**Background**

Owners of open sports cars take the hardtop off in spring and need to keep it in the garage until autumn. Laid flat, it fills floor space and gets scratched. We want a rolling hardtop storage stand that holds the top on end, rear edge down, and can be pushed against a wall. Two people load it. One person then moves it over smooth concrete. It lives indoors, in damp unheated garages.

**Goals**

- Take tops of 20 to 50 kg, and 100 kg at rest without permanent set.
- Fit these tops: lower edge at least 900 mm wide, up to 120 mm deep front to back, bowing down up to 15 mm between its supports. Leaning back, they touch 650 to 900 mm above the floor.
- Let nothing hard touch the paint.
- Secure the top against falling forward; the girth to be held is 1.8 to 3.3 m.
- Turn on the spot, and be held still by foot when parked.
- Keep the top's lower edge within 150 mm of the floor, so that the lift is low.
- Offer a hand-hold 800 to 1,050 mm above the floor.

**Constraints**

- Volume: 3,000 a year, one design for many cars.
- Stand: at most 1,100 mm high, 950 mm wide and 650 mm deep with the wheels turned any way and loose ends tucked in; at most 10 kg.
- Delivered flat in a carton of at most 1,000 x 600 x 150 mm, and put together by the owner with ordinary spanners.
- A rearward push of 150 N at the hand-hold moves it 10 mm at most relative to the base.
- A sideways push of 100 N there leaves no permanent set.
- The loaded stand stays upright when tilted 10 degrees in any direction.

The designer's answer:

**What the top asks of the frame**

The weight is modest: 50 kg is about 490 N, and the 100 kg rest load puts 490 N on each side if two rails share it. The harder loads are at the hand-hold, far above the floor. A rearward push of 150 N is 75 N on each of two uprights, and a sideways push of 100 N tries to fold the frame like a parallelogram. The rest is about paint: every face that the top meets has to be soft, and every nut has to sit out of its reach.

I want two side frames, each with a rail to stand on, an upright to lean on and a short post to stop the lower edge sliding forward. One welded frame would be stiffest, but a box about 700 mm wide doesn't go into a carton 150 mm deep. So I weld only the flat side frames and bolt bars between them. Each frame is 881 x 500 mm with its plugs in and 35 mm thick, and the same frame serves left and right.

**Uprights that barely move**

All frame tube is one section, 35 x 18 x 2 mm in S355, with the wide side across the stand. Turned the other way it would be about three times stiffer against the rearward push, but the foam would have a face only 18 mm wide. I take the wide face and find the stiffness elsewhere.

With its 35 mm side across, the tube has a second moment of about 9,500 mm⁴ and a section modulus of about 1,060 mm³. A plain upright 860 mm long, pushed with 75 N at the hand-hold 831 mm above the rail, bends 7.2 mm, and the rail turning under its foot adds about 3.2 mm. That makes 10.4 mm, over the limit. A 45 degree brace that meets the upright 200 mm up shortens the free length to 631 mm. Bending above it is then 75 x 631³ / (3 x 210,000 x 9,500) = 3.1 mm, and I estimate 4.5 mm with the frame below included. Stress at the brace is 75 x 631 / 1,060 = 45 MPa.

The wall is 2 mm thick because a push at one end of the handle puts all 150 N on one upright. With a 1.5 mm wall, about 7,700 mm⁴, that upright would move about 11 mm. With 2 mm it moves 11 x 7,700 / 9,500 = 8.9 mm, for 1.2 kg more.

The rail spans 450 mm between castor stems. With 490 N at mid-span it sees 490 x 450 / 4 = 55 Nm, or 52 MPa, far below the 355 MPa yield.

**A base that can't skew**

Each castor stem is also a frame bolt. It passes up through a diagonal, the rail and a cross bar, and one flange nut closes the stack. Separate castor plates would need more holes and screws for the same job. The clamp would crush a hollow rail, so a steel bush, 16 mm outside and 11 mm inside, is welded in round each stem.

Two cross bars alone leave a rectangle that only friction keeps square, so I add diagonals. A whole diagonal needs a flat in its middle where the two cross. I split each into halves 443 mm long, so that only tube ends have to be pressed and all four pieces are alike. Their inner flats lap under one M10 bolt, 10 mm thick in all. The tubes hang below their corner flats. That leaves at least 22 mm from the cradle foam down to anything at the crossing, and about 2 mm over the turning castor forks. The corner flat is deliberately short: fitted upside down, its taper strikes the rail and the mistake shows.

The cross bars and the top bar are 16 x 2 mm S355 tube, 737 mm long, with holes at 702 mm. They resist the sideways push: 100 N x 0.83 m = 83 Nm, about 21 Nm at each of four frame corners if evenly shared. At the base two flats share that. Each is 24 x 4 mm, so 10.4 Nm / 64 mm³ = 163 MPa. At the top, one M10 bolt tightened to 30 Nm holds each joint by friction, good for an estimated 37 Nm, or about 25 Nm if the bolt turns along with the bar. Crossed stays behind the uprights would be stiffer and relieve those bolts, but add bars and joints. They aren't in the model.

The top bar is also the handle, with a foam tube and cloth sleeve over it. It bolts to the backs of the uprights, into hexagonal rivet nuts that can't spin, so no bolt head faces the top.

**Soft faces and the strap**

Closed-cell foam 8 mm thick covers the upper 639 mm of each upright, the back of each post, and the run down the brace and along the rail. A 380 mm pad would cover the leaning heights, but leave 259 mm of each upright bare above the brace's foam, and a bulge of more than 8 mm there would touch steel. Between the post foam and the bend at the brace's foot there is about 139 mm of level cradle for a 120 mm edge. The stem nuts lie outside posts and uprights.

A 50 mm polypropylene strap in two parts is looped round the uprights and closed by a side-release buckle. The long part runs double through a slider, which gives a reach of about 1.5 to 3.7 m. A single webbing with one adjuster would leave 1.5 m of loose tail on the smallest top; here the short part still leaves roughly 0.8 m to tuck in.

**Making 3,000 a year**

Rails, uprights, posts and braces are sawn from stock, drilled in jigs where they need holes, and MIG welded in a fixture; the upright's hexagon is broached. Powder coat follows, so the closed brace gets two 4 mm vents, and foam and plastics go on after the oven. Bars are cut, flattened in a press and punched. The 2 mm S355 ends are pressed hot so that the folds don't split; the diagonals are 1.2 mm S235, soft enough to press cold. Each bar has 3 mm drains for the wash. Foam is die cut from adhesive sheet. Castors, plugs, fasteners, webbing, buckle and slider are bought. The castors have 50 mm wheels, 40 kg rating and an M10 x 40 stem on a 17 mm hexagon.

**Putting it together**

The factory fits rivet nuts, plugs and pads, and sews the straps. The owner laps the four diagonal halves and bolts them loosely, drain holes down, then stands the side frames on the corner flats and lays on the cross bars. The castor stems go up through each stack, braked ones at the post end, and the nuts go on. Strap loops drop over the uprights and the top bar is bolted on. Then the frame is squared and everything tightened. The nuts are serrated and hold themselves while the bolt turns; the stem hexagon takes a spanner if a castor spins.

**Check against the brief**

- 50 kg in use: met. Even if an uneven floor leaves two castors to carry it all, 58.7 kg is 29 kg each, against 40.
- 100 kg at rest: missed on an uneven floor. The rails see only 52 MPa, but two castors alone would carry 54 kg each, and even on a level floor the rear two take an estimated 40 kg or so each, right at their rating. The castors must be rated for 60 kg on the same stem, and may be taller and heavier, but whether their forks still turn under the diagonals, where the present ones have about 2 mm, must be checked before they are chosen.
- Lower edge: met. The foam spans 737 mm overall, the level is 139 mm deep, and 22 mm lies free below.
- Leaning height: met, foam from 325 to 964 mm.
- Nothing hard on paint: missed. The frame's faces are padded, but the strap's hard plastic buckle and slider have no pad under them. Each needs a soft backing that moves with it, and how that is held on the plastic or the webbing has to be worked out.
- Girth 1.8 to 3.3 m: met, about 1.5 to 3.7 m.
- Turning and parking: four swivel castors, two braked. Holding force is to be tested.
- Lower edge within 150 mm of the floor: met, 109 mm.
- Hand-hold: met, 932 mm.
- Size: met, 964 mm high, and about 848 x 573 mm with pedals and wheels swung outward.
- Mass: met, 8.7 kg. That leaves 1.3 kg for heavier castors, longer rails and stronger top joints or stays.
- Carton and spanners: met. The two frames stack 70 mm thick, with the other pieces in their open halves.
- Damp garages: not shown. The frames and bars are powder coated outside, and the nuts and castors zinc plated; the bolts and washers must be ordered zinc plated too. The frame tubes and bars are bare inside. A damp test has to show whether they need protection there too.
- Rearward push: met by estimate. When both uprights share it, they move 4.5 mm and the middle of the bar, which bends too, about 7 mm. If all 150 N comes at one end of the handle, that upright moves 8.9 mm.
- Sideways push: to be tested. I expect about 6 mm of sway at 100 N and slip at the top joints near 150 N, or near 100 N if their bolts turn along with the bar, and the diagonals' thin corner flats yielding from about 180 N, less if the two plies of a flat slide on each other. Slip near 100 N would leave nothing in hand, so each top joint needs a second bolt, or the uprights need crossed stays, before that test. The stand shouldn't be shoved sideways against its brakes.
- 10 degree tilt: narrowly missed. With 50 kg aboard and the castors trailing forward, I estimate that it tips backward at 9.9 degrees. The rear stems must move back, though the rails will stick out more at the pusher's shins; how far has to be worked out with the new castors, within the 77 mm of depth that the present ones leave free, less whatever larger ones take up. Over a sill the stand should be pushed slowly, posts leading.

**Next steps**

The model that follows still has the 40 kg castors, the stems in their present places, one bolt in each top joint and a strap without soft backing. All four hold up its release.

1. Choose the castors and check that their forks turn under the diagonals.
2. Place the stems to suit and strengthen the top joints, then tilt a loaded stand, push it sideways at the hand-hold, test its brakes and run the damp test.
3. Work out the soft backing for buckle and slider, and try it on a painted top.

design.py (build123d, millimetres) builds the pieces and their assembly, and ends with product, the parts list, where each made piece names the folder of its shop programs. Its other words: bodies: what moves as one, the first standing still; joins: how the copies of a body hold; joints: a tree, each at 0 in the pose drawn; stops: copies that meet at the end of a range; rolls: how it runs on the floor; order: each copy with the way it comes from, and how far; show: about six seconds of the product at work; along: threaded on before the wire is fixed; carries: the load of its use; yearly: how many are made in a year; spec: the ratings, loads, sizes and flows of such a product.

FILE: design.py
"""Rolling hardtop storage cart: two welded side frames, bolted bars, four castors and a buckled strap."""
from collections import namedtuple
from math import acos, atan2, ceil, copysign, cos, degrees, dist, hypot, pi, radians, sin, tan

from build123d import *


UP = (Align.CENTER, Align.CENTER, Align.MIN)
DOWN = (Align.CENTER, Align.CENTER, Align.MAX)

# Side frame, MIG welded from one size of rectangular tube
TUBE_W, TUBE_H, TUBE_R = 35, 18, 2.5
TUBE_WALL = 2  # one upright may have to take the whole push on the handle
WHEELBASE = 450  # front stem to rear stem
OVERHANG = 22  # rail beyond each stem
STEM_GAP = 20  # stem to the face of the upright or post
UPRIGHT_L, POST_L = 860, 98
BRACE_RUN, BRACE_ANGLE = 200, 45  # along the rail to the toe of the brace
TOP_BAR_DROP = 29  # below the end of the upright
BOLT_HOLE, RIVET_NUT_HOLE = 11, 13.25  # for M10, and across the flats of a hexagon, with room for the powder coat
BUSH_D, BUSH_HOLE, BUSH_L = 16, 16.25, TUBE_H - TUBE_WALL  # keeps the stem nut from crushing the rail
WELD_CHAMFER = 1  # takes the bush's weld
VENT_D, VENT_AT = 4, 30  # at each end of the brace, for the welding gas and the wash before coating

# Round bars, both ends pressed flat and punched
Bar = namedtuple("Bar", "span end wall flats")  # hole to hole, hole to end, wall of the tube, the flats at -x and +x
Flat = namedtuple("Flat", "length side")  # pressed to the top (1), to the underside (-1) or on the axis (0)
BAR_L, BAR_D, TIE_FLAT = 737, 16, 38
TRACK = BAR_L - TUBE_W
TAPER_L, FLAT_R = 1.2 * BAR_D, 0.4
DRAIN_D, DRAIN_AT = 3, 75  # let the wash out before coating, and mark the underside
# The cross bars and the top bar keep the side frames upright; their thick wall is pressed hot, so its folds don't split
TIE_WALL, DIAGONAL_WALL = 2, 1.2  # the diagonals are thin, soft tube, pressed cold
CROSS_BAR, TOP_BAR = (Bar(TRACK, TUBE_W / 2, TIE_WALL, [Flat(TIE_FLAT, side)] * 2) for side in (-1, 0))
# The press flattens only a tube's ends, so each diagonal is two like halves whose flats lap under the centre bolt
CORNER_FLAT, LAP_FLAT = Flat(31, 1), Flat(42, 0)  # upside down, the taper of the short corner flat strikes the rail
DIAGONAL = Bar(hypot(TRACK, WHEELBASE) / 2, 13, DIAGONAL_WALL, [CORNER_FLAT, LAP_FLAT])  # it ends within the rail's width
TIE_T, DIAGONAL_T = 2 * TIE_WALL, 2 * DIAGONAL_WALL
COAT, RAIL_GAP = 0.08, 0.2  # the powder, and its room between diagonal and rail
STACK_PITCH, STACK = DIAGONAL_T + 2 * COAT, (-1.5, 0.5, 1.5, -0.5)  # the place of each corner's half in the crossing

# Self-adhesive foam pads, and the sleeve of the top bar
PAD_T, UPRIGHT_PAD_L = 8, 639  # the upright's pad reaches down to the cradle pad
PAD_RISE, PAD_TOP_R, PAD_FOOT_R = 24, 20, 60  # cradle pad: height above the brace, radii of its two bends
CLOTH_T, SLEEVE_L = 0.5, TRACK - TUBE_W - 0.2  # the sleeve fills the span between the uprights
FOAM_D, FOAM_BORE, FOAM_L = 26, 15, BAR_L - 2 * (TIE_FLAT + TAPER_L)  # stretched over the bar
SLEEVE_LAP = 40  # degrees, the seam at the back

# Castors
WHEEL_D, WHEEL_W, CASTOR_H, TRAIL = 50, 22, 80, 24
STEM_D, STEM_L, CUP_D, CUP_H, CROWN_D, CROWN_Z, CROWN_END = 10, 40, 37, 5, 43, -16, 34
STEM_AF, STEM_HEX_H = 17, 8  # a spanner holds the stem by this hexagon
FORK_T, FORK_GAP, AXLE_D, AXLE_AT = 2, 26, 6, (TRAIL, WHEEL_D / 2 - CASTOR_H)
EAR_SPAN, EAR_END, EAR_R = 38, 43, 6  # the brake's bracket, on each side of the pedal
PEDAL_AT, PEDAL_PIN, PEDAL_BOSS, PEDAL_W, PEDAL_T, PEDAL_END = (28, -23), 4, 8, 23, 3, 72
KINGPIN_D, RACE_D, PLAY = 12, 22, 0.2
SHOE_ARM, SHOE_D, PEDAL_TRAVEL = 15, 6, 20  # the shoe under the pedal that meets the tread
SWIVELS = (-62, -62, 60, -50)  # the way each wheel trails

# Plugs and fasteners
PLUG_HEAD = 3
PLUG_DEEP, PLUG_SKIN, PLUG_RIBS = 11, 1.2, 3  # the ribs as the bore squeezes them
NUT_AF, NUT_H, NUT_FLANGE_D, NUT_FLANGE_T = 15, 10, 21.8, 1.5  # DIN 6923 M10, its locking teeth left off
BOLT_D, BOLT_PITCH, BOLT_AF, BOLT_HEAD = 10, 1.5, 16, 6.4  # ISO 4017 M10
BOLT_L = 25
WASHER_D, WASHER_BORE, WASHER_T = 20, 10.5, 2  # ISO 7089 M10
RIVET_AF, RIVET_NECK, RIVET_HEAD_D, RIVET_HEAD_T = 12.9, 11, 19, 2  # M10 rivet nut whose hexagon can't spin
RIVET_L, RIVET_THREAD, RIVET_COLLAR_D, RIVET_COLLAR_T = 13.9, 10, 17.5, 1.8  # as set

# Buckle and slider, with slots for 50 mm webbing
BUCKLE_W, BUCKLE_T, BUCKLE_WALL, BUCKLE_BAR, BUCKLE_SLOT = 57, 10, 1.8, 5, 4.6
SOCKET_L, SOCKET_MOUTH, SOCKET_TURN = 51, 9, 78
SOCKET_DEEP, SOCKET_ROOM, WINDOW_L = 38, 50, 25  # the pocket for the prongs, and its side windows
PLUG_BASE, PLUG_NECK, TONGUE_L, TONGUE_W = 14, 38, 30, 7  # the neck stops against the socket's mouth
ARM_L, ARM_W, HEAD_L, HEAD_W = 21, 3.5, 21, 6  # each prong is a spring arm and a head
BARB, HOOK, CATCH_PLAY = 2, 0.4, 0.6  # the heads catch behind the mouth, hooked so that a pull draws them in deeper
CINCH_SLOT, CINCH_BAR = 5.5, 4  # the plug's second bar, which nips the strap's tail under pull
SLIDER_L, SLIDER_T, SLIDER_EDGE, SLIDER_BAR = 34, 5, 5, 4

# Webbing. A path is a run of straights (mm) and bends. A bend turns towards the face of the strip about a line
# that leans by `skew`; `gap` is how far a second layer hangs clear after it.
Bend = namedtuple("Bend", "angle radius skew gap", defaults=(0, 0))
WEB_W, WEB_T = 50, 1.5  # off the roll, with woven edges; its ends are cut square with a hot knife
LAYER = WEB_T + 0.1  # from one layer to the next
PLUG_TAIL = 75  # the free end that is pulled tight
LAP, STITCH_EDGE, THREAD_D = 40, 3, 0.4  # each sewn end: a box with a cross, lock-stitched through both layers
LOOP_Z, LOOP_TILT, LOOP_R, LOOP_CLOSE = 882, 14, 1.5 * WEB_T, 55  # each loop hangs cocked on its upright
HUMP_ANGLE, HUMP_R, HUMP_SLOPE = 50, 6, 5.3  # over the slider's middle bar
EYE_R, EYE_CLOSE, EYE_EASE = 4.6, 20, 30  # round the buckle's bars
SOCKET_BULGE, SOCKET_BULGE_R = 8, 10
PLUG_BULGE, PLUG_CLOSE = 1, 70  # back through the plug's second slot
LONG_SEAM, SHORT_SEAM = [1, Bend(118, 6), LAP], [1, Bend(-26, 6), LAP]  # where each loop's tail lies on its strap
LONG_DROP = [11, Bend(-94, 5, -22), 35, Bend(-158, 11, 41), 35, Bend(-46, 27, -24), 44]  # on to the slider
LONG_DRAPE = [24, Bend(27, 26, -25, 13), 199, Bend(-15, 18, 58, 27), 52, Bend(8, 685, -13, 23), 29,
              Bend(-37, 19, -49, 22), 37, Bend(42, 26, 5, 24), 89, Bend(44, 17, -35), 57, Bend(-88, 14, 53), 88,
              Bend(-132, 72, -29), 19, Bend(-114, 57, 1), 10]  # doubled, from the slider to the socket
SHORT_DRAPE = [31, Bend(142, 10, -50), 20, Bend(25, 144, -43), 85, Bend(-13, 114, 16), 31, Bend(10, 825, 6), 85,
               Bend(-16, 100, 35), 63, Bend(22, 85, -57), 14, Bend(6, 37, -50), 50, Bend(-51, 114, 30), 26, Bend(-49, 29, -15), 30]

# Places
SIDES = (-TRACK / 2, TRACK / 2)
CORNERS = [(x, y) for y in (-WHEELBASE / 2, WHEELBASE / 2) for x in SIDES]
RAIL_L = WHEELBASE + 2 * OVERHANG
CORNER_Z = CASTOR_H + COAT + DIAGONAL_T / 2  # the diagonals lie between castor and rail
CROSSING_Z = CORNER_Z - (BAR_D - DIAGONAL_T) / 2  # their tubes hang low, clear of the hardtop's edge
RAIL_Z = CORNER_Z + DIAGONAL_T / 2 + RAIL_GAP + TUBE_H / 2
DECK = RAIL_Z + TUBE_H / 2
CROSSING_H = len(STACK) * STACK_PITCH
UPRIGHT_Y = WHEELBASE / 2 - STEM_GAP - TUBE_H / 2
FRONT_Y, BACK_Y = UPRIGHT_Y - TUBE_H / 2, UPRIGHT_Y + TUBE_H / 2  # faces of the upright
BRACE_RISE = BRACE_RUN * tan(radians(BRACE_ANGLE))
BRACE_L = hypot(BRACE_RUN, BRACE_RISE)
TOP_Z = DECK + UPRIGHT_L
TOP_BAR_Y, TOP_BAR_Z = BACK_Y + RIVET_HEAD_T + TIE_T / 2, TOP_Z - TOP_BAR_DROP
POST_PAD_L = POST_L + PLUG_HEAD - PAD_T


# ---- Side frame

def frame_tube(length):
    """Stock tube along z from 0, its wide side along x."""
    with BuildPart() as tube:
        with BuildSketch():
            RectangleRounded(TUBE_W, TUBE_H, TUBE_R)
            RectangleRounded(TUBE_W - 2 * TUBE_WALL, TUBE_H - 2 * TUBE_WALL, TUBE_R - TUBE_WALL, mode=Mode.SUBTRACT)
        extrude(amount=length)
    return tube.part


def make_rail():
    stock = frame_tube(RAIL_L)
    with BuildPart() as rail:
        add(stock)
        with Locations(Plane.XZ.offset(TUBE_H / 2)), Locations((0, OVERHANG), (0, OVERHANG + WHEELBASE)):
            Hole(BOLT_HOLE / 2)
            CounterSinkHole(BUSH_HOLE / 2, BUSH_HOLE / 2 + WELD_CHAMFER, TUBE_H / 2, 90)
    return rail.part


def make_bush():
    """Stands against the rail's top wall; welded in the bottom wall and dressed flush."""
    with BuildPart() as bush:
        Cylinder(BUSH_D / 2, BUSH_L, align=UP)
        Hole(BOLT_HOLE / 2)
    return bush.part


def make_upright():
    """Its hexagon goes right through, so the rivet nut has room before it is set; the pad covers the front hole."""
    stock = frame_tube(UPRIGHT_L)
    with BuildPart() as upright:
        add(stock)
        with BuildSketch(Plane.XZ), Locations((0, UPRIGHT_L - TOP_BAR_DROP)):
            RegularPolygon(RIVET_NUT_HOLE / 2, 6, major_radius=False, rotation=30)
        extrude(amount=TUBE_H, both=True, mode=Mode.SUBTRACT)
    return upright.part


def make_post():
    return frame_tube(POST_L)


def make_brace():
    """Mitred at both ends; the long face, at -y, carries the pad."""
    stock, slope = frame_tube(BRACE_L), tan(radians(BRACE_ANGLE))
    with BuildPart() as brace:
        add(stock)
        with BuildSketch(Plane.YZ):
            Polygon((-TUBE_H / 2, 0), (TUBE_H / 2, TUBE_H / slope), (TUBE_H / 2, BRACE_L - TUBE_H * slope),
                    (-TUBE_H / 2, BRACE_L), align=None)
        extrude(amount=TUBE_W, both=True, mode=Mode.INTERSECT)
        with Locations(*[Plane((0, TUBE_H / 2, z), z_dir=(0, 1, 0)) for z in (VENT_AT, BRACE_L - VENT_AT)]):
            Hole(VENT_D / 2, 2 * TUBE_WALL)
    return brace.part


# ---- Bars

def taper(x, z, width, thick, inset):
    """From the round tube to the flat that begins at x, z; `inset` gives the bore."""
    corners = [45 + 90 * k + side * 43 for k in range(4) for side in (-1, 1)]
    ring = Wire([Edge.make_circle(BAR_D / 2 - inset, Plane.YZ.offset(x - TAPER_L), a, b)
                 for a, b in zip(corners, corners[1:] + [corners[0] + 360])])
    with BuildSketch(Plane.YZ.offset(x - inset / 2)) as flat, Locations((0, z)):
        RectangleRounded(width - 2 * inset, thick - 1.9 * inset, FLAT_R / 10 if inset else FLAT_R)
    return Solid.make_loft([flat.sketch.wire(), ring])


def half_bar(size, flat):
    """From the middle of a bar along x to its flat."""
    half, width, thick = size.span / 2 + size.end, pi * (BAR_D - size.wall) / 2 + size.wall, 2 * size.wall
    shoulder, z = half - flat.length, flat.side * (BAR_D - thick) / 2
    outside, bore = (taper(shoulder, z, width, thick, inset) for inset in (0, size.wall))
    with BuildPart() as bar:
        add(outside)
        add(bore, mode=Mode.SUBTRACT)
        with BuildSketch(Plane.YZ):
            Circle(BAR_D / 2)
            Circle(BAR_D / 2 - size.wall, mode=Mode.SUBTRACT)
        extrude(amount=shoulder - TAPER_L)
        with BuildSketch(Plane.YZ.offset(shoulder)), Locations((0, z)):
            RectangleRounded(width, thick, FLAT_R)
        extrude(amount=flat.length)
        with Locations((size.span / 2, 0)):
            Hole(BOLT_HOLE / 2)
        with Locations((half - DRAIN_AT, 0)):
            Cylinder(DRAIN_D / 2, BAR_D, align=DOWN, mode=Mode.SUBTRACT)
    return bar.part


def flattened_bar(size):
    left, right = (half_bar(size, flat) for flat in size.flats)
    with BuildPart() as bar:
        add(left, rotation=(0, 0, 180))
        add(right)
    return bar.part


def make_cross_bar():
    return flattened_bar(CROSS_BAR)


def make_top_bar():
    return flattened_bar(TOP_BAR)


def make_diagonal_half():
    return flattened_bar(DIAGONAL)


# ---- Strips of foam, cloth and webbing

def swing(bend, share=1):
    """From the start of a bend to a share of the way round it: a screw motion about the bend's line."""
    turn, skew = bend.angle * share, radians(bend.skew)
    axis, centre = Vector(sin(skew), cos(skew), 0), Vector(0, 0, copysign(bend.radius, bend.angle))
    return Pos(centre + axis * bend.radius * radians(abs(turn)) * tan(skew)) * Location((0, 0, 0), axis, -turn) * Pos(-centre)


def walk(path):
    """Where a path ends that sets out along x."""
    at = Location()
    for step in path:
        at *= swing(step) if isinstance(step, Bend) else Pos(step, 0, 0)
    return at


def cut_length(path):
    return sum(s.radius * radians(abs(s.angle)) / cos(radians(s.skew)) if isinstance(s, Bend) else s for s in path)


def ribbon(path, width, thick):
    """A strip whose middle follows the path."""
    def corners(at, skew=0):
        return [(at * Pos(y * width / 2 * tan(radians(skew)), y * width / 2, z * thick / 2)).position
                for y, z in ((-1, -1), (1, -1), (1, 1), (-1, 1))]

    def straight(a, b):
        return Solid.extrude(Face(Wire.make_polygon([a[0], b[0], b[1], a[1]])), a[3] - a[0])

    at, last, runs = Location(), corners(Location()), []
    for step in path:
        if isinstance(step, Bend):
            runs.append(straight(last, corners(at, step.skew)))
            count = 4 + ceil(abs(step.angle) / 15)
            sections = [Wire.make_polygon(corners(at * swing(step, k / count), step.skew)) for k in range(count + 1)]
            line = Axis((0, 0, copysign(step.radius, step.angle)), (0, -step.angle, 0)).located(at)
            runs.append(Solid.make_loft(sections) if step.skew else Solid.revolve(Face(sections[0]), abs(step.angle), line))
            last = corners(at * swing(step), step.skew)
        at *= walk([step])
    runs.append(straight(last, corners(at)))
    faces = [face for run in runs for face in run.faces()]
    middles = [tuple(face.center()) for face in faces]
    skin = [face for face, middle in zip(faces, middles) if sum(dist(middle, other) < 1e-4 for other in middles) == 1]
    return Solid(Shell(skin)).fix()


def beneath(path):
    """The path of a second layer that lies behind this one."""
    layer, side, gap = [], 0, 0
    for step in path:
        if isinstance(step, Bend):
            turn, skew = radians(step.angle), radians(step.skew)
            early, late = (gap * cos(turn) - step.gap) / sin(turn), (step.gap * cos(turn) - gap) / sin(turn)
            layer += [side * tan(skew) - early / cos(skew), Bend(step.angle, step.radius + copysign(LAYER, turn), step.skew)]
            side += (LAYER * turn - early - late) * sin(skew)
            layer.append(-side * tan(skew) - late / cos(skew))
            gap = step.gap
        else:
            layer.append(step)
    return layer


def back(path):
    """The same path from its far end, the strip turned over."""
    return [Bend(-s.angle, s.radius, -s.skew) if isinstance(s, Bend) else s for s in reversed(path)]


def eye(bulge, radius, close, ease_radius):
    """Round a buckle's bar and back on to the strap: the straight up to the bar, and the way back."""
    turn = [Bend(-90, EYE_R), bulge, Bend(-90 - close, radius)]
    ease = Bend(close, ease_radius)
    turn += [(-walk([*turn, ease]).position.Z - LAYER) / sin(radians(close)), ease]
    return [-walk(turn).position.X], turn


def upright_loop():
    """From the seam, round the upright and its pad, and back to the seam."""
    rise = (LOOP_DEPTH + WEB_T - LAYER) / 2 - 2 * LOOP_R * (1 - cos(radians(LOOP_CLOSE)))
    half = [Bend(LOOP_CLOSE, LOOP_R), rise / sin(radians(LOOP_CLOSE)), Bend(-LOOP_CLOSE, LOOP_R), LOOP_SPAN + WEB_T / 2 - LOOP_R,
            Bend(-90, LOOP_R)]
    return [*half, LOOP_DEPTH + WEB_T - 2 * LOOP_R, *reversed(half)]


def slider_hitch():
    """The end of the long strap: round the slider's middle bar, under the hump, and sewn to itself."""
    wrap = [Bend(-HUMP_ANGLE, HUMP_R + LAYER), HUMP_SLOPE, Bend(HUMP_ANGLE + 180 - EYE_CLOSE, HUMP[2].radius - LAYER)]
    ease = Bend(EYE_CLOSE, HUMP_R)
    return [*wrap, (LAYER - walk([*wrap, ease]).position.Z) / sin(radians(EYE_CLOSE)), ease, LAP]


def cradle_path():
    """Down the upright and the brace, then along the rail to the post."""
    top, foot = Bend(90 - BRACE_ANGLE, PAD_TOP_R), Bend(BRACE_ANGLE, PAD_FOOT_R)
    a, b = ((bend.radius + PAD_T / 2) * tan(radians(bend.angle / 2)) for bend in (top, foot))
    return [PAD_RISE - a, top, BRACE_L - a - b, foot, 2 * FRONT_Y - BRACE_RUN - b]


LOOP_DEPTH = TUBE_H + PAD_T
LOOP_SPAN = TUBE_W / cos(radians(LOOP_TILT)) + WEB_W * tan(radians(LOOP_TILT))
HUMP = [Bend(HUMP_ANGLE, HUMP_R), HUMP_SLOPE, Bend(-2 * HUMP_ANGLE, SLIDER_BAR / 2 + 1.5 * LAYER), HUMP_SLOPE, Bend(HUMP_ANGLE, HUMP_R)]
SOCKET_LEAD, SOCKET_EYE = eye(SOCKET_BULGE, SOCKET_BULGE_R, EYE_CLOSE, EYE_EASE)
PLUG_LEAD, PLUG_EYE = eye(PLUG_BULGE, EYE_R, PLUG_CLOSE, LOOP_R)
LONG_LOOP = back(beneath(LONG_SEAM)) + upright_loop()
SHORT_LOOP = back(beneath(SHORT_SEAM)) + upright_loop()
TO_SLIDER = LONG_LOOP + LONG_SEAM + LONG_DROP
TO_SOCKET = TO_SLIDER + HUMP + LONG_DRAPE + SOCKET_LEAD
TO_PLUG = SHORT_LOOP + SHORT_SEAM + SHORT_DRAPE + [PLUG_TAIL] + PLUG_LEAD
LONG_STRAP = TO_SOCKET + SOCKET_EYE + back(beneath(LONG_DRAPE)) + slider_hitch()
SHORT_STRAP = TO_PLUG + PLUG_EYE + [PLUG_TAIL]
CRADLE_PAD = cradle_path()
SLEEVE_R = (FOAM_D + CLOTH_T) / 2
SLEEVE = [CLOTH_T, Bend(180, SLEEVE_R), CLOTH_T, Bend(180, SLEEVE_R + 0.6 * CLOTH_T), CLOTH_T,
          Bend(SLEEVE_LAP, SLEEVE_R + 1.2 * CLOTH_T), CLOTH_T]


def make_long_strap():
    return ribbon(LONG_STRAP, WEB_W, WEB_T)


def make_short_strap():
    return ribbon(SHORT_STRAP, WEB_W, WEB_T)


def make_stitching():
    """The thread of one seam, about the middle of its lap."""
    length, width = LAP - 2 * STITCH_EDGE, WEB_W - 2 * STITCH_EDGE
    with BuildPart() as stitching:
        with BuildSketch():
            Rectangle(length + THREAD_D, width + THREAD_D)
            Rectangle(length - THREAD_D, width - THREAD_D, mode=Mode.SUBTRACT)
            for side in (-1, 1):
                Rectangle(hypot(length, width), THREAD_D, rotation=side * degrees(atan2(width, length)))
        extrude(amount=(LAYER + WEB_T + THREAD_D) / 2, both=True)
    return stitching.part


def make_cradle_pad():
    return ribbon(CRADLE_PAD, TUBE_W, PAD_T)


def make_upright_pad():
    return ribbon([UPRIGHT_PAD_L], TUBE_W, PAD_T)


def make_post_pad():
    return ribbon([POST_PAD_L], TUBE_W, PAD_T)


def make_sleeve():
    return ribbon(SLEEVE, SLEEVE_L, CLOTH_T)


def make_foam_tube():
    with BuildPart() as tube:
        with Locations(Plane.YZ):
            Cylinder(FOAM_D / 2, FOAM_L)
            Hole(FOAM_BORE / 2)
    return tube.part


# ---- Castors, bought: the head seats at z = 0 and the wheel trails towards +x

def make_castor_head():
    with BuildPart() as head:
        with Locations((0, 0, -STEM_HEX_H)):
            Cylinder(CUP_D / 2, CUP_H, align=DOWN)
        fillet(head.edges().sort_by(Axis.Z)[-1], CUP_H / 2)
        with BuildSketch():
            RegularPolygon(STEM_AF / 2, 6, major_radius=False)
        extrude(amount=-STEM_HEX_H)
        Cylinder(STEM_D / 2, STEM_L, align=UP)
        chamfer(head.edges().sort_by(Axis.Z)[-1], 1)
        Cylinder(KINGPIN_D / 2, 2 * FORK_T - CROWN_Z, align=DOWN)
        with Locations((0, 0, CROWN_Z - FORK_T - PLAY)):
            Cylinder(RACE_D / 2, FORK_T, align=DOWN)
    return head.part

def make_castor_fork(end=CROWN_END):
    with BuildPart() as fork:
        for inset, mode in ((0, Mode.ADD), (FORK_T, Mode.SUBTRACT)):
            nose, half = CROWN_D / 2 - inset, FORK_GAP / 2 + FORK_T - inset
            with BuildSketch(Plane.XY.offset(CROWN_Z - inset)):
                Circle(nose)
                Rectangle(end + inset, 2 * half, align=(Align.MIN, Align.CENTER))
            extrude(amount=-CASTOR_H, mode=mode)
            if not inset:
                fillet(fork.edges().filter_by(Axis.Z).group_by(Axis.X)[-2], CROWN_D / 2)
                fillet(fork.faces().sort_by(Axis.Z)[-1].edges().sort_by(Axis.X)[:-1], FORK_T)
        with BuildSketch(Plane.XZ):  # the legs, seen from the side
            with Locations(((end - CROWN_D / 2) / 2, CROWN_Z)):
                Rectangle(end + CROWN_D / 2, 3 * FORK_T, align=(Align.CENTER, Align.MAX))
            with Locations(AXLE_AT):
                Circle(1.2 * AXLE_D)
            make_hull()
        extrude(amount=CROWN_D, both=True, mode=Mode.INTERSECT)
        with Locations((0, 0, CROWN_Z)):  # the raised ball race
            Cone(CUP_D / 2, CUP_D / 2 - FORK_T, -CROWN_Z - STEM_HEX_H - CUP_H - PLAY, align=UP)
            Cylinder(KINGPIN_D / 2 + PLAY / 2, 2 * CUP_H, mode=Mode.SUBTRACT)
        with Locations(Plane.XZ), Locations(AXLE_AT):  # riveted axle
            Cylinder(0.75 * AXLE_D, FORK_GAP + 4 * FORK_T)
            fillet(fork.edges(Select.LAST).filter_by(GeomType.CIRCLE).sort_by(lambda e: abs(e.center().Y))[-2:], 0.75 * FORK_T)
            Cylinder(0.75 * AXLE_D, FORK_GAP, mode=Mode.SUBTRACT)
            Cylinder(AXLE_D / 2, FORK_GAP)
    return fork.part


def make_brake_fork():
    plain, stop = make_castor_fork(EAR_END), PEDAL_AT[1] + PEDAL_BOSS / 2
    with BuildPart() as fork:
        add(plain)
        with BuildSketch(Plane.XZ):  # two ears, curled down at their ends
            with Locations((EAR_END, CROWN_Z - EAR_R)):
                Circle(EAR_R)
                Circle(EAR_R - FORK_T, mode=Mode.SUBTRACT)
                Rectangle(EAR_R, EAR_R, align=(Align.MIN, Align.MIN), mode=Mode.INTERSECT)
            with Locations((EAR_END, CROWN_Z)):
                Rectangle(EAR_END - RACE_D / 2 + FORK_T, FORK_T, align=(Align.MAX, Align.MAX))
        extrude(amount=EAR_SPAN / 2, both=True)
        with Locations((CROWN_END + EAR_END / 2, 0, CROWN_Z)):
            Box(EAR_END, FORK_GAP, 4 * EAR_R, mode=Mode.SUBTRACT)
        with Locations((CROWN_END - FORK_T / 2, 0, stop)):  # the lip that the released pedal rests against
            Box(FORK_T, FORK_GAP, CROWN_Z - stop, align=UP)
        with Locations(Plane.XZ), Locations(PEDAL_AT):
            Cylinder(PEDAL_PIN / 2, FORK_GAP + 3 * FORK_T)
    return fork.part


def make_brake_pedal():
    reach, touch = dist(PEDAL_AT, AXLE_AT), (WHEEL_D + SHOE_D) / 2
    shoe = degrees(atan2(AXLE_AT[1] - PEDAL_AT[1], AXLE_AT[0] - PEDAL_AT[0])
                   + acos((reach ** 2 + SHOE_ARM ** 2 - touch ** 2) / (2 * reach * SHOE_ARM))) + PEDAL_TRAVEL
    with BuildPart() as pedal:
        with BuildSketch(Plane.XZ), Locations(PEDAL_AT):
            Circle(PEDAL_BOSS / 2)
            with Locations(Rot(0, 0, shoe) * Pos(SHOE_ARM / 2, 0)):
                SlotCenterToCenter(SHOE_ARM, SHOE_D)
            with Locations((0, PEDAL_BOSS / 2)):
                Rectangle(PEDAL_END - PEDAL_AT[0], PEDAL_T, align=(Align.MIN, Align.MAX))
            Circle((PEDAL_PIN + PLAY) / 2, mode=Mode.SUBTRACT)
        extrude(amount=PEDAL_W / 2, both=True)
        fillet(pedal.edges().filter_by(Axis.Z).group_by(Axis.X)[-1], 2)
    return pedal.part


def make_castor_wheel():
    with BuildPart() as wheel:
        with Locations(Plane.XZ), Locations(AXLE_AT):
            Cylinder(WHEEL_D / 2, WHEEL_W)
            fillet(wheel.edges().filter_by(GeomType.CIRCLE), WHEEL_W / 5)
            Cylinder(0.35 * WHEEL_D, WHEEL_W, mode=Mode.SUBTRACT)
            Cylinder(0.35 * WHEEL_D, 0.7 * WHEEL_W)
            Cylinder(1.15 * AXLE_D, FORK_GAP - 2 * PLAY)
            Hole((AXLE_D + PLAY) / 2)
    return wheel.part


# ---- Other bought parts

def make_end_plug():
    """The tube's cut end lies on z = 0."""
    with BuildPart() as plug:
        with BuildSketch():
            RectangleRounded(TUBE_W, TUBE_H, TUBE_R)
        extrude(amount=PLUG_HEAD)
        fillet(plug.faces().sort_by(Axis.Z)[-1].edges(), PLUG_HEAD / 3)
        bore = (TUBE_W - 2 * TUBE_WALL, TUBE_H - 2 * TUBE_WALL)
        with BuildSketch(*[Plane.XY.offset(-PLUG_DEEP * (k + 1) / (PLUG_RIBS + 0.5)) for k in range(PLUG_RIBS)]):
            RectangleRounded(*bore, TUBE_R - TUBE_WALL)
        extrude(amount=PLUG_SKIN)
        for inset, mode in ((PLUG_SKIN, Mode.ADD), (2 * PLUG_SKIN, Mode.SUBTRACT)):
            Box(*(side - 2 * inset for side in bore), PLUG_DEEP, align=DOWN, mode=mode)
    return plug.part


def hexagon(across, height):
    with BuildPart() as part:
        with BuildSketch():
            RegularPolygon(across / 2, 6, major_radius=False)
        extrude(amount=height)
        Cone(0.475 * across + 1.7 * height, 0.475 * across, height, align=UP, mode=Mode.INTERSECT)
    return part.part


def make_flange_nut():
    body = hexagon(NUT_AF, NUT_H)
    with BuildPart() as nut:
        add(body)
        Cylinder(NUT_FLANGE_D / 2, NUT_FLANGE_T, align=UP)
        with Locations((0, 0, NUT_FLANGE_T)):
            Cone(NUT_FLANGE_D / 2, 0.48 * NUT_AF, NUT_FLANGE_T, align=UP)
        Hole(STEM_D / 2)
    return nut.part


def make_bolt():
    head = hexagon(BOLT_AF, BOLT_HEAD)
    with BuildPart() as bolt:
        add(head)
        Cylinder(BOLT_D / 2, BOLT_L, align=DOWN)
        chamfer(bolt.edges().sort_by(Axis.Z)[0], 0.6)
    return bolt.part


def make_top_washer():
    with BuildPart() as washer:
        Cylinder(WASHER_D / 2, WASHER_T, align=UP)
        Hole(WASHER_BORE / 2)
    return washer.part


def make_rivet_nut():
    with BuildPart() as nut:
        Cylinder(RIVET_HEAD_D / 2, RIVET_HEAD_T, align=UP)
        with BuildSketch():
            RegularPolygon(RIVET_AF / 2, 6, major_radius=False, rotation=30)
        extrude(amount=-RIVET_L)
        with Locations((0, 0, -TUBE_WALL)):  # the neck, folded to a collar behind the wall
            Cylinder(RIVET_COLLAR_D / 2, RIVET_COLLAR_T, align=DOWN)
        Hole(BOLT_D / 2)
        with Locations((0, 0, RIVET_THREAD - RIVET_L)):
            Cylinder(RIVET_NECK / 2, RIVET_L, align=UP, mode=Mode.SUBTRACT)
    return nut.part


def buckle_body(length, thin):
    """Along x from the middle of the strap's bar, with its slot; it thins over `thin` towards the bar."""
    tail, tip = -BUCKLE_BAR / 2, length - BUCKLE_BAR / 2
    with BuildPart() as body:
        with BuildSketch(Plane.XZ):
            Polygon((tail, -0.22 * BUCKLE_T), (tail + thin, -BUCKLE_T / 2), (tip, -BUCKLE_T / 2), (tip, BUCKLE_T / 2),
                    (tail + thin, BUCKLE_T / 2), (tail, 0.22 * BUCKLE_T), align=None)
        extrude(amount=BUCKLE_W / 2, both=True)
        fillet(body.edges().filter_by(Axis.Z), 3)
        with Locations(((BUCKLE_BAR + BUCKLE_SLOT) / 2, 0)):
            Box(BUCKLE_SLOT, WEB_W + 2, 2 * BUCKLE_T, mode=Mode.SUBTRACT)
    return body.part


def make_buckle_socket():
    body, mouth = buckle_body(SOCKET_L, SOCKET_L / 2), SOCKET_L - BUCKLE_BAR / 2
    catch, wall = mouth - SOCKET_MOUTH, SOCKET_ROOM / 2
    with BuildPart() as socket:
        add(body)
        with BuildSketch():  # the pocket, and a window each side whose near edge is raked like the barb
            Polygon((mouth, 0), (mouth, wall), (catch, wall), (catch + 2 * HOOK, wall + 2 * BARB),
                    (catch - WINDOW_L, wall + 2 * BARB), (catch - WINDOW_L, wall), (mouth - SOCKET_DEEP, wall),
                    (mouth - SOCKET_DEEP, 0), align=None)
            mirror(about=Plane.XZ)
        extrude(amount=BUCKLE_T / 2 - BUCKLE_WALL, both=True, mode=Mode.SUBTRACT)
        with BuildSketch(), Locations((catch - WINDOW_L / 2, 0)), GridLocations(0, 1.22 * BUCKLE_W, 1, 2):
            Circle(0.25 * BUCKLE_W)  # finger bays
        extrude(amount=BUCKLE_T, both=True, mode=Mode.SUBTRACT)
    return socket.part


def make_buckle_plug():
    body, root = buckle_body(PLUG_BASE, 0.8 * PLUG_BASE), PLUG_BASE - BUCKLE_BAR / 2
    catch, arm, barb = root + ARM_L, SOCKET_ROOM / 2 - PLAY, SOCKET_ROOM / 2 + BARB
    stop, tip = catch - SOCKET_MOUTH - CATCH_PLAY, catch + HEAD_L
    with BuildPart() as plug:
        add(body)
        with BuildSketch(), Locations((root, 0)):
            Rectangle(stop - root, PLUG_NECK, align=(Align.MIN, Align.CENTER))
        extrude(amount=BUCKLE_T / 2, both=True)
        with BuildSketch():
            with BuildLine():  # a prong; the curve of its head leads it into the mouth
                Polyline((tip, barb - HEAD_W), (tip, barb - 1.5 * HEAD_W), (catch, arm - ARM_W), (root, arm - ARM_W),
                         (root, arm), (catch, arm), (catch - HOOK, barb))
                TangentArc((catch - HOOK, barb), (tip, barb - HEAD_W), tangent=(1, 0))
            make_face()
            mirror(about=Plane.XZ)
            with Locations((stop, 0)):
                Rectangle(TONGUE_L, TONGUE_W, align=(Align.MIN, Align.CENTER))
        extrude(amount=BUCKLE_T / 2 - BUCKLE_WALL - PLAY, both=True)
        with BuildSketch(), Locations((-(BUCKLE_BAR + CINCH_SLOT) / 2, 0)):
            RectangleRounded(CINCH_SLOT + 2 * CINCH_BAR, BUCKLE_W, 1)
            Rectangle(CINCH_SLOT, WEB_W + 2, mode=Mode.SUBTRACT)
        extrude(amount=0.22 * BUCKLE_T, both=True)
    return plug.part


def make_slider():
    with BuildPart() as slider:
        with BuildSketch():
            RectangleRounded(SLIDER_L, WEB_W + 2 * SLIDER_EDGE, SLIDER_EDGE)
            Rectangle(SLIDER_L - 2 * SLIDER_EDGE, WEB_W + 2, mode=Mode.SUBTRACT)
        extrude(amount=SLIDER_T / 2, both=True)
        fillet(slider.edges().filter_by(Plane.XY), SLIDER_T / 4)
        with Locations(Plane.XZ):
            Cylinder(SLIDER_BAR / 2, WEB_W + SLIDER_EDGE)
    return slider.part


def strap_place(side, loop):
    """Hangs a strap by its loop on the left (-1) or right (1) upright."""
    outward = (side * cos(radians(LOOP_TILT)), 0, -sin(radians(LOOP_TILT)))
    middle = Plane((side * TRACK / 2, FRONT_Y - PAD_T + LOOP_DEPTH / 2, LOOP_Z), outward, (0, -1, 0)).location
    seam = LOOP_SPAN / 2 + walk(upright_loop()[:3]).position.X
    return middle * Pos(seam, 0, LAYER / 2) * walk(loop).inverse()


def diagonal_place(x, y, level):
    """From a castor stem to the crossing, sprung up or down by half a degree at most."""
    rise = degrees(atan2(level * STACK_PITCH, DIAGONAL.span))
    corner = Location((x, y, CORNER_Z), (0, 0, degrees(atan2(-y, -x))))
    return corner * Rot(0, -rise, 0) * Pos(DIAGONAL.span / 2, 0, CROSSING_Z - CORNER_Z)


CASTORS = [Location((x, y, CASTOR_H), (0, 0, swivel)) for (x, y), swivel in zip(CORNERS, SWIVELS)]
HANDLE = Location((0, TOP_BAR_Y, TOP_BAR_Z), (90, 0, 0))
BACKS = [Location((x, BACK_Y, TOP_BAR_Z), (-90, 0, 0)) for x in SIDES]
LEFT_STRAP, RIGHT_STRAP = strap_place(-1, LONG_LOOP), strap_place(1, SHORT_LOOP)
SEAMS = [LEFT_STRAP * walk(LONG_LOOP + LONG_SEAM), LEFT_STRAP * walk(LONG_STRAP) * Pos(0, 0, LAYER),
         RIGHT_STRAP * walk(SHORT_LOOP + SHORT_SEAM)]  # the far end of each lap: left loop, slider, right loop
HANGING = Plane((0, 0, 0), (0, 0, -1), (0, -1, 0)).location  # a strip that runs down a face

if __name__ == "__main__":
    rail, bush, upright, post, brace = make_rail(), make_bush(), make_upright(), make_post(), make_brace()
    cross_bar, diagonal, plug, rivet_nut = make_cross_bar(), make_diagonal_half(), make_end_plug(), make_rivet_nut()
    upright_pad, cradle_pad, post_pad = make_upright_pad(), make_cradle_pad(), make_post_pad()
    head, wheel, fork, brake_fork = make_castor_head(), make_castor_wheel(), make_castor_fork(), make_brake_fork()
    pedal, bolt, nut, washer, stitching = make_brake_pedal(), make_bolt(), make_flange_nut(), make_top_washer(), make_stitching()
    assembly = Compound(children=[
        *[Location((x, RAIL_L / 2, RAIL_Z), (90, 0, 0)) * rail for x in SIDES],  # Rail
        *[Pos(x, y, DECK - TUBE_H) * bush for x, y in CORNERS],  # Bush
        *[Pos(x, UPRIGHT_Y, DECK) * upright for x in SIDES],  # Upright
        *[Pos(x, -UPRIGHT_Y, DECK) * post for x in SIDES],  # Post
        *[Location((x, FRONT_Y - BRACE_RUN, DECK), (BRACE_ANGLE - 90, 0, 0)) * Pos(0, TUBE_H / 2) * brace for x in SIDES],  # Brace
        *[Location((x, end * RAIL_L / 2, RAIL_Z), (-90 * end, 0, 0)) * plug for end in (-1, 1) for x in SIDES],  # End plug
        *[Pos(x, y, z) * plug for y, z in ((-UPRIGHT_Y, DECK + POST_L), (UPRIGHT_Y, TOP_Z)) for x in SIDES],  # End plug
        *[place * rivet_nut for place in BACKS],  # Rivet nut
        *[Pos(x, FRONT_Y - PAD_T / 2, TOP_Z + PLUG_HEAD) * HANGING * upright_pad for x in SIDES],  # Upright pad
        *[Pos(x, FRONT_Y - PAD_T / 2, DECK + BRACE_RISE + PAD_RISE) * HANGING * cradle_pad for x in SIDES],  # Cradle pad
        *[Pos(x, PAD_T / 2 - FRONT_Y, DECK + POST_L + PLUG_HEAD) * HANGING * post_pad for x in SIDES],  # Post pad
        *[diagonal_place(x, y, level) * diagonal for (x, y), level in zip(CORNERS, STACK)],  # Diagonal half
        *[Pos(0, end * WHEELBASE / 2, DECK + BAR_D / 2) * cross_bar for end in (-1, 1)],  # Cross bar
        HANDLE * make_top_bar(),  # Top bar-1
        HANDLE * make_foam_tube(),  # Foam tube-1
        HANDLE * Rot(0, 0, 90) * Pos(-CLOTH_T, 0, -SLEEVE_R) * make_sleeve(),  # Sleeve-1
        *[place * Pos(0, 0, RIVET_HEAD_T + TIE_T) * washer for place in BACKS],  # Top washer
        *[place * Pos(0, 0, RIVET_HEAD_T + TIE_T + WASHER_T) * bolt for place in BACKS],  # Top bolt
        Pos(0, 0, CROSSING_Z + CROSSING_H / 2) * bolt,  # Centre bolt-1
        Location((0, 0, CROSSING_Z - CROSSING_H / 2), (180, 0, 0)) * nut,  # Centre nut-1
        *[Pos(x, y, DECK + TIE_T) * nut for x, y in CORNERS],  # Stem nut
        *[place * head for place in CASTORS[:2]],  # Brake castor head
        *[place * brake_fork for place in CASTORS[:2]],  # Brake castor fork
        *[place * wheel for place in CASTORS[:2]],  # Brake castor wheel
        *[place * pedal for place in CASTORS[:2]],  # Brake pedal
        *[place * head for place in CASTORS[2:]],  # Castor head
        *[place * fork for place in CASTORS[2:]],  # Castor fork
        *[place * wheel for place in CASTORS[2:]],  # Castor wheel
        LEFT_STRAP * make_long_strap(),  # Long strap-1
        RIGHT_STRAP * make_short_strap(),  # Short strap-1
        *[seam * Pos(-LAP / 2, 0, -LAYER / 2) * stitching for seam in SEAMS],  # Stitching
        LEFT_STRAP * walk(TO_SLIDER + HUMP[:2]) * swing(HUMP[2], 0.5) * Pos(0, 0, -HUMP[2].radius) * make_slider(),  # Slider-1
        LEFT_STRAP * walk(TO_SOCKET) * Location((0, 0, -EYE_R), (0, -SOCKET_TURN, 0)) * make_buckle_socket(),  # Buckle socket-1
        RIGHT_STRAP * walk(TO_PLUG) * Pos(0, 0, -EYE_R) * make_buckle_plug(),  # Buckle plug-1
    ])


# ---- The product

def made(name, material, finish):
    return {name: {"folder": name.lower().replace(" ", "_"), "material": material, "finish": finish}}


def bought(name, material, finish, grams, **more):
    return {"bought": name, "material": material, "finish": finish, "grams": grams, **more}


def thread(male, d, pitch, z0, z1):
    return [{"male": male, "d": d, "pitch": pitch, "from": [0, 0, z0], "to": [0, 0, z1]}]


def put(*copies, way=(0, 0, 1), travel=60):
    return {"put": list(copies), "from": list(way), "travel": travel}


def threaded(*copies):
    return {"put": list(copies), "in_place": "threaded"}


def side_frame(n):
    """Welded and powder coated first; then the rivet nut, plugs and pads go on."""
    return {"group": f"frame {n}", "steps": [
        {"put": [f"Rail-{n}"]}, put(f"Bush-{n}", f"Bush-{n + 2}", way=(0, 0, -1)),
        put(f"Upright-{n}", f"Post-{n}"), put(f"Brace-{n}", way=(0, -1, 1)),
        put(f"Rivet nut-{n}", way=(0, 1, 0)), put(f"End plug-{n}", way=(0, -1, 0)), put(f"End plug-{n + 2}", way=(0, 1, 0)),
        put(f"End plug-{n + 4}", f"End plug-{n + 6}"), put(f"Cradle pad-{n}", travel=120),
        put(f"Upright pad-{n}", way=(0, -1, 0)), put(f"Post pad-{n}", way=(0, 1, 1))]}


def castor_joints(corner, place, n, braked):
    def pin(at):
        return {"at": (place * Pos(at[0], 0, at[1])).position, "axis": Plane(place).y_dir}

    joints = [{"name": f"{corner} swivel", "type": "hinge", "on": "frame", "moves": f"{corner} fork",
               "at": place.position, "axis": [0, 0, 1]},
              {"name": f"{corner} wheel", "type": "hinge", "on": f"{corner} fork", "moves": f"{corner} wheel", **pin(AXLE_AT)}]
    if braked:
        joints.append({"name": f"{corner} brake", "type": "hinge", "on": f"{corner} fork", "moves": f"{corner} pedal",
                       **pin(PEDAL_AT), "range": [0, PEDAL_TRAVEL], "holds_by": [f"Brake pedal-{n}", f"Brake castor fork-{n}"]})
    return joints


UNITS = [("front left", "Brake castor", 1), ("front right", "Brake castor", 2), ("rear left", "Castor", 1), ("rear right", "Castor", 2)]
CASTOR_KINDS = {"Brake castor": "swivel castor 50 x 22, stem M10 x 40 with 17 mm hexagon, with brake, 40 kg",
                "Castor": "swivel castor 50 x 22, stem M10 x 40 with 17 mm hexagon, 40 kg"}
BUCKLE = "pinch buckle for 50 mm webbing, adjustable at one end, acetal, 800 N"
STEEL, SOFT_STEEL = "structural steel S355", "mild steel S235"
STEEL_PIECES = ("Rail", "Bush", "Upright", "Post", "Brace", "Cross bar", "Top bar")
SOFT_PIECES = {"Upright pad": "foam", "Cradle pad": "foam", "Post pad": "foam", "Foam tube": "foam", "Sleeve": "fabric"}
BOLT = {"bought": f"ISO4017 M{BOLT_D}x{BOLT_L}"}
NUT = bought("serrated flange nut M10, class 8, zinc plated, DIN 6923", "steel, class 8", "zinc steel", 13,
             threads=thread(False, BOLT_D, BOLT_PITCH, 0, NUT_H))  # its teeth hold it while the bolt's head is turned

pieces = {
    "End plug": bought("ribbed tube end plug 35 x 18 x 1-2", "polyethylene", "black plastic", 3),
    "Rivet nut": bought("hexagonal blind rivet nut M10, flat head, sheet 1-3.5, steel", "zinc steel", "zinc steel", 13, set=True,
                        threads=thread(False, BOLT_D, BOLT_PITCH, RIVET_THREAD - RIVET_L, -RIVET_L)),
    "Top bolt": BOLT, "Top washer": {"bought": "ISO7089 M10"},  # tightened to 30 Nm, so that the top bar holds the frame square
    "Centre bolt": BOLT, "Centre nut": NUT, "Stem nut": NUT,
    "Brake pedal": bought(CASTOR_KINDS["Brake castor"], "PA6", "black plastic", 8),
    "Buckle socket": bought(BUCKLE, "pom", "black plastic", 12), "Buckle plug": bought(BUCKLE, "pom", "black plastic", 12),
    "Slider": bought("tri-glide slider 50 mm, acetal, black", "pom", "black plastic", 6),
    "Stitching": bought("bonded polyester thread Tex 90, black, lock stitch at 3 mm", "fabric", "black fabric", 0.1, flexible=True),
    **made("Diagonal half", SOFT_STEEL, "black paint")}
for name in STEEL_PIECES:
    pieces |= made(name, STEEL, "black paint")
for name, material in SOFT_PIECES.items():
    pieces |= made(name, material, f"black {material}")

for name, path in (("Long strap", LONG_STRAP), ("Short strap", SHORT_STRAP)):
    metres = round(cut_length(path) / 1000, 2)
    pieces[name] = bought(f"polypropylene webbing {WEB_W} x {WEB_T}, black, by the metre, {metres} m", "fabric", "black fabric",
                          round(36 * metres), flexible=True)
for kind, unit in CASTOR_KINDS.items():
    pieces |= {f"{kind} head": bought(unit, "zinc steel", "zinc steel", 60, threads=thread(True, STEM_D, BOLT_PITCH, 0, STEM_L)),
               f"{kind} fork": bought(unit, "zinc steel", "zinc steel", 75),
               f"{kind} wheel": bought(unit, "rubber", "black rubber", 40)}

product = {
    "name": "Rolling hardtop storage cart",
    "yearly": 3000,
    "pieces": pieces,
    "bodies": {"frame": ["Rail-1"],
               **{f"{corner} {part}": [f"{kind} {part}-{n}"] for corner, kind, n in UNITS for part in ("fork", "wheel")},
               **{f"{corner} pedal": [f"Brake pedal-{n}"] for corner, _, n in UNITS[:2]}},
    "joins": [
        # MIG welds, their beads not drawn; "stake" is the rivet nut's setting and "glue" the pads' own adhesive
        *[[f"{a}-{n}", f"{b}-{n}", how] for n in (1, 2) for a, b, how in (
            ("Upright", "Rail", "weld"), ("Post", "Rail", "weld"), ("Brace", "Rail", "weld"), ("Brace", "Upright", "weld"),
            ("Rivet nut", "Upright", "stake"), ("Upright pad", "Upright", "glue"), ("Post pad", "Post", "glue"),
            ("Cradle pad", "Brace", "glue"), ("Cradle pad", "Rail", "glue"))],
        *[[f"End plug-{2 * k + n}", f"{tube}-{n}", "press"] for k, tube in enumerate(("Rail", "Rail", "Post", "Upright")) for n in (1, 2)],
        *[[f"Bush-{n + k}", f"Rail-{n}", "weld"] for n in (1, 2) for k in (0, 2)],
        # Three seams close the two upright loops and the eye round the slider's middle bar
        ["Stitching-1", "Long strap-1", "sew"], ["Stitching-2", "Long strap-1", "sew"], ["Stitching-3", "Short strap-1", "sew"],
        # The webbing is wound round each upright, and round the bars of slider, socket and plug, which set its reach from
        # 1.5 to 3.7 m and hold it by friction; neither that setting nor the catch of the open buckle is a joint
        ["Long strap-1", "Upright-1", "tie"], ["Long strap-1", "Slider-1", "tie"], ["Long strap-1", "Buckle socket-1", "tie"],
        ["Short strap-1", "Upright-2", "tie"], ["Short strap-1", "Buckle plug-1", "tie"]],
    "joints": [joint for (corner, kind, n), place in zip(UNITS, CASTORS)
               for joint in castor_joints(corner, place, n, kind == "Brake castor")],
    "stops": [{"joint": f"{corner} brake", "at": at, "between": [f"Brake pedal-{n}", f"{kind} {part}-{n}"]}
              for corner, kind, n in UNITS[:2] for at, part in ((0, "fork"), (PEDAL_TRAVEL, "wheel"))],
    "rolls": {"along": -Plane(CASTORS[0]).x_dir, "wheels": [[f"{corner} wheel", f"{kind} wheel-{n}"] for corner, kind, n in UNITS]},
    "order": [
        side_frame(1), side_frame(2),
        {"group": "crossing", "steps": [{"put": ["Diagonal half-1"]}, *[put(f"Diagonal half-{n}") for n in (4, 2, 3)],
                                        put("Centre bolt-1"), put("Centre nut-1", way=(0, 0, -1))]},
        {"group": "top bar", "steps": [{"put": ["Top bar-1"]}, {"put": ["Foam tube-1"], "along": "Top bar-1"},
                                       {"put": ["Sleeve-1"], "along": "Foam tube-1"}]},
        {"group": "long strap", "steps": [{"put": ["Slider-1", "Buckle socket-1"]}, threaded("Long strap-1"),
                                          threaded("Stitching-1", "Stitching-2")]},
        {"group": "short strap", "steps": [{"put": ["Buckle plug-1"]}, threaded("Short strap-1"), threaded("Stitching-3")]},
        {"put": ["@crossing"]}, put("@frame 1"), put("@frame 2"), put("Cross bar-1", "Cross bar-2", travel=UPRIGHT_L + 20),
        *[put(*(f"{kind} {part}-{n}" for part in ("head", "fork", "wheel")), *[f"Brake pedal-{n}"] * (kind == "Brake castor"),
              way=(0, 0, -1)) for _, kind, n in UNITS],
        put(*(f"Stem nut-{n}" for n in (1, 2, 3, 4))),
        put("@long strap", travel=150), put("@short strap", travel=150), put("@top bar", way=(0, 1, 0)),
        put("Top washer-1", "Top washer-2", way=(0, 1, 0)), put("Top bolt-1", "Top bolt-2", way=(0, 1, 0))],
    "show": [
        {"move": {f"{corner} swivel": SWIVELS[0] - swivel for (corner, _, _), swivel in zip(UNITS[2:], SWIVELS[2:])}, "seconds": 1},
        {"move": {"roll": 300}, "seconds": 2},
        {"move": {"front left brake": PEDAL_TRAVEL, "front right brake": PEDAL_TRAVEL}, "seconds": 1},
        {"move": {"front left brake": 0, "front right brake": 0}, "seconds": 0.5},
        {"move": {f"{corner} swivel": SWIVELS[0] - swivel + 180 for (corner, _, _), swivel in zip(UNITS, SWIVELS)}, "seconds": 1},
        {"move": {"roll": 0}, "seconds": 1.5}],
    "carries": [{"on": ["Cradle pad-1", "Cradle pad-2"], "newtons": 500}],
    "spec": {"size": [None, None, 950], "grams": 8700,
             "loads": [{"on": f"Upright-{n}", "newtons": newtons, "way": way, "at": [x, FRONT_Y, TOP_BAR_Z]}
                       for n, x in enumerate(SIDES, 1) for newtons, way in ((75, [0, 1, 0]), (50, [1, 0, 0]))]},
}
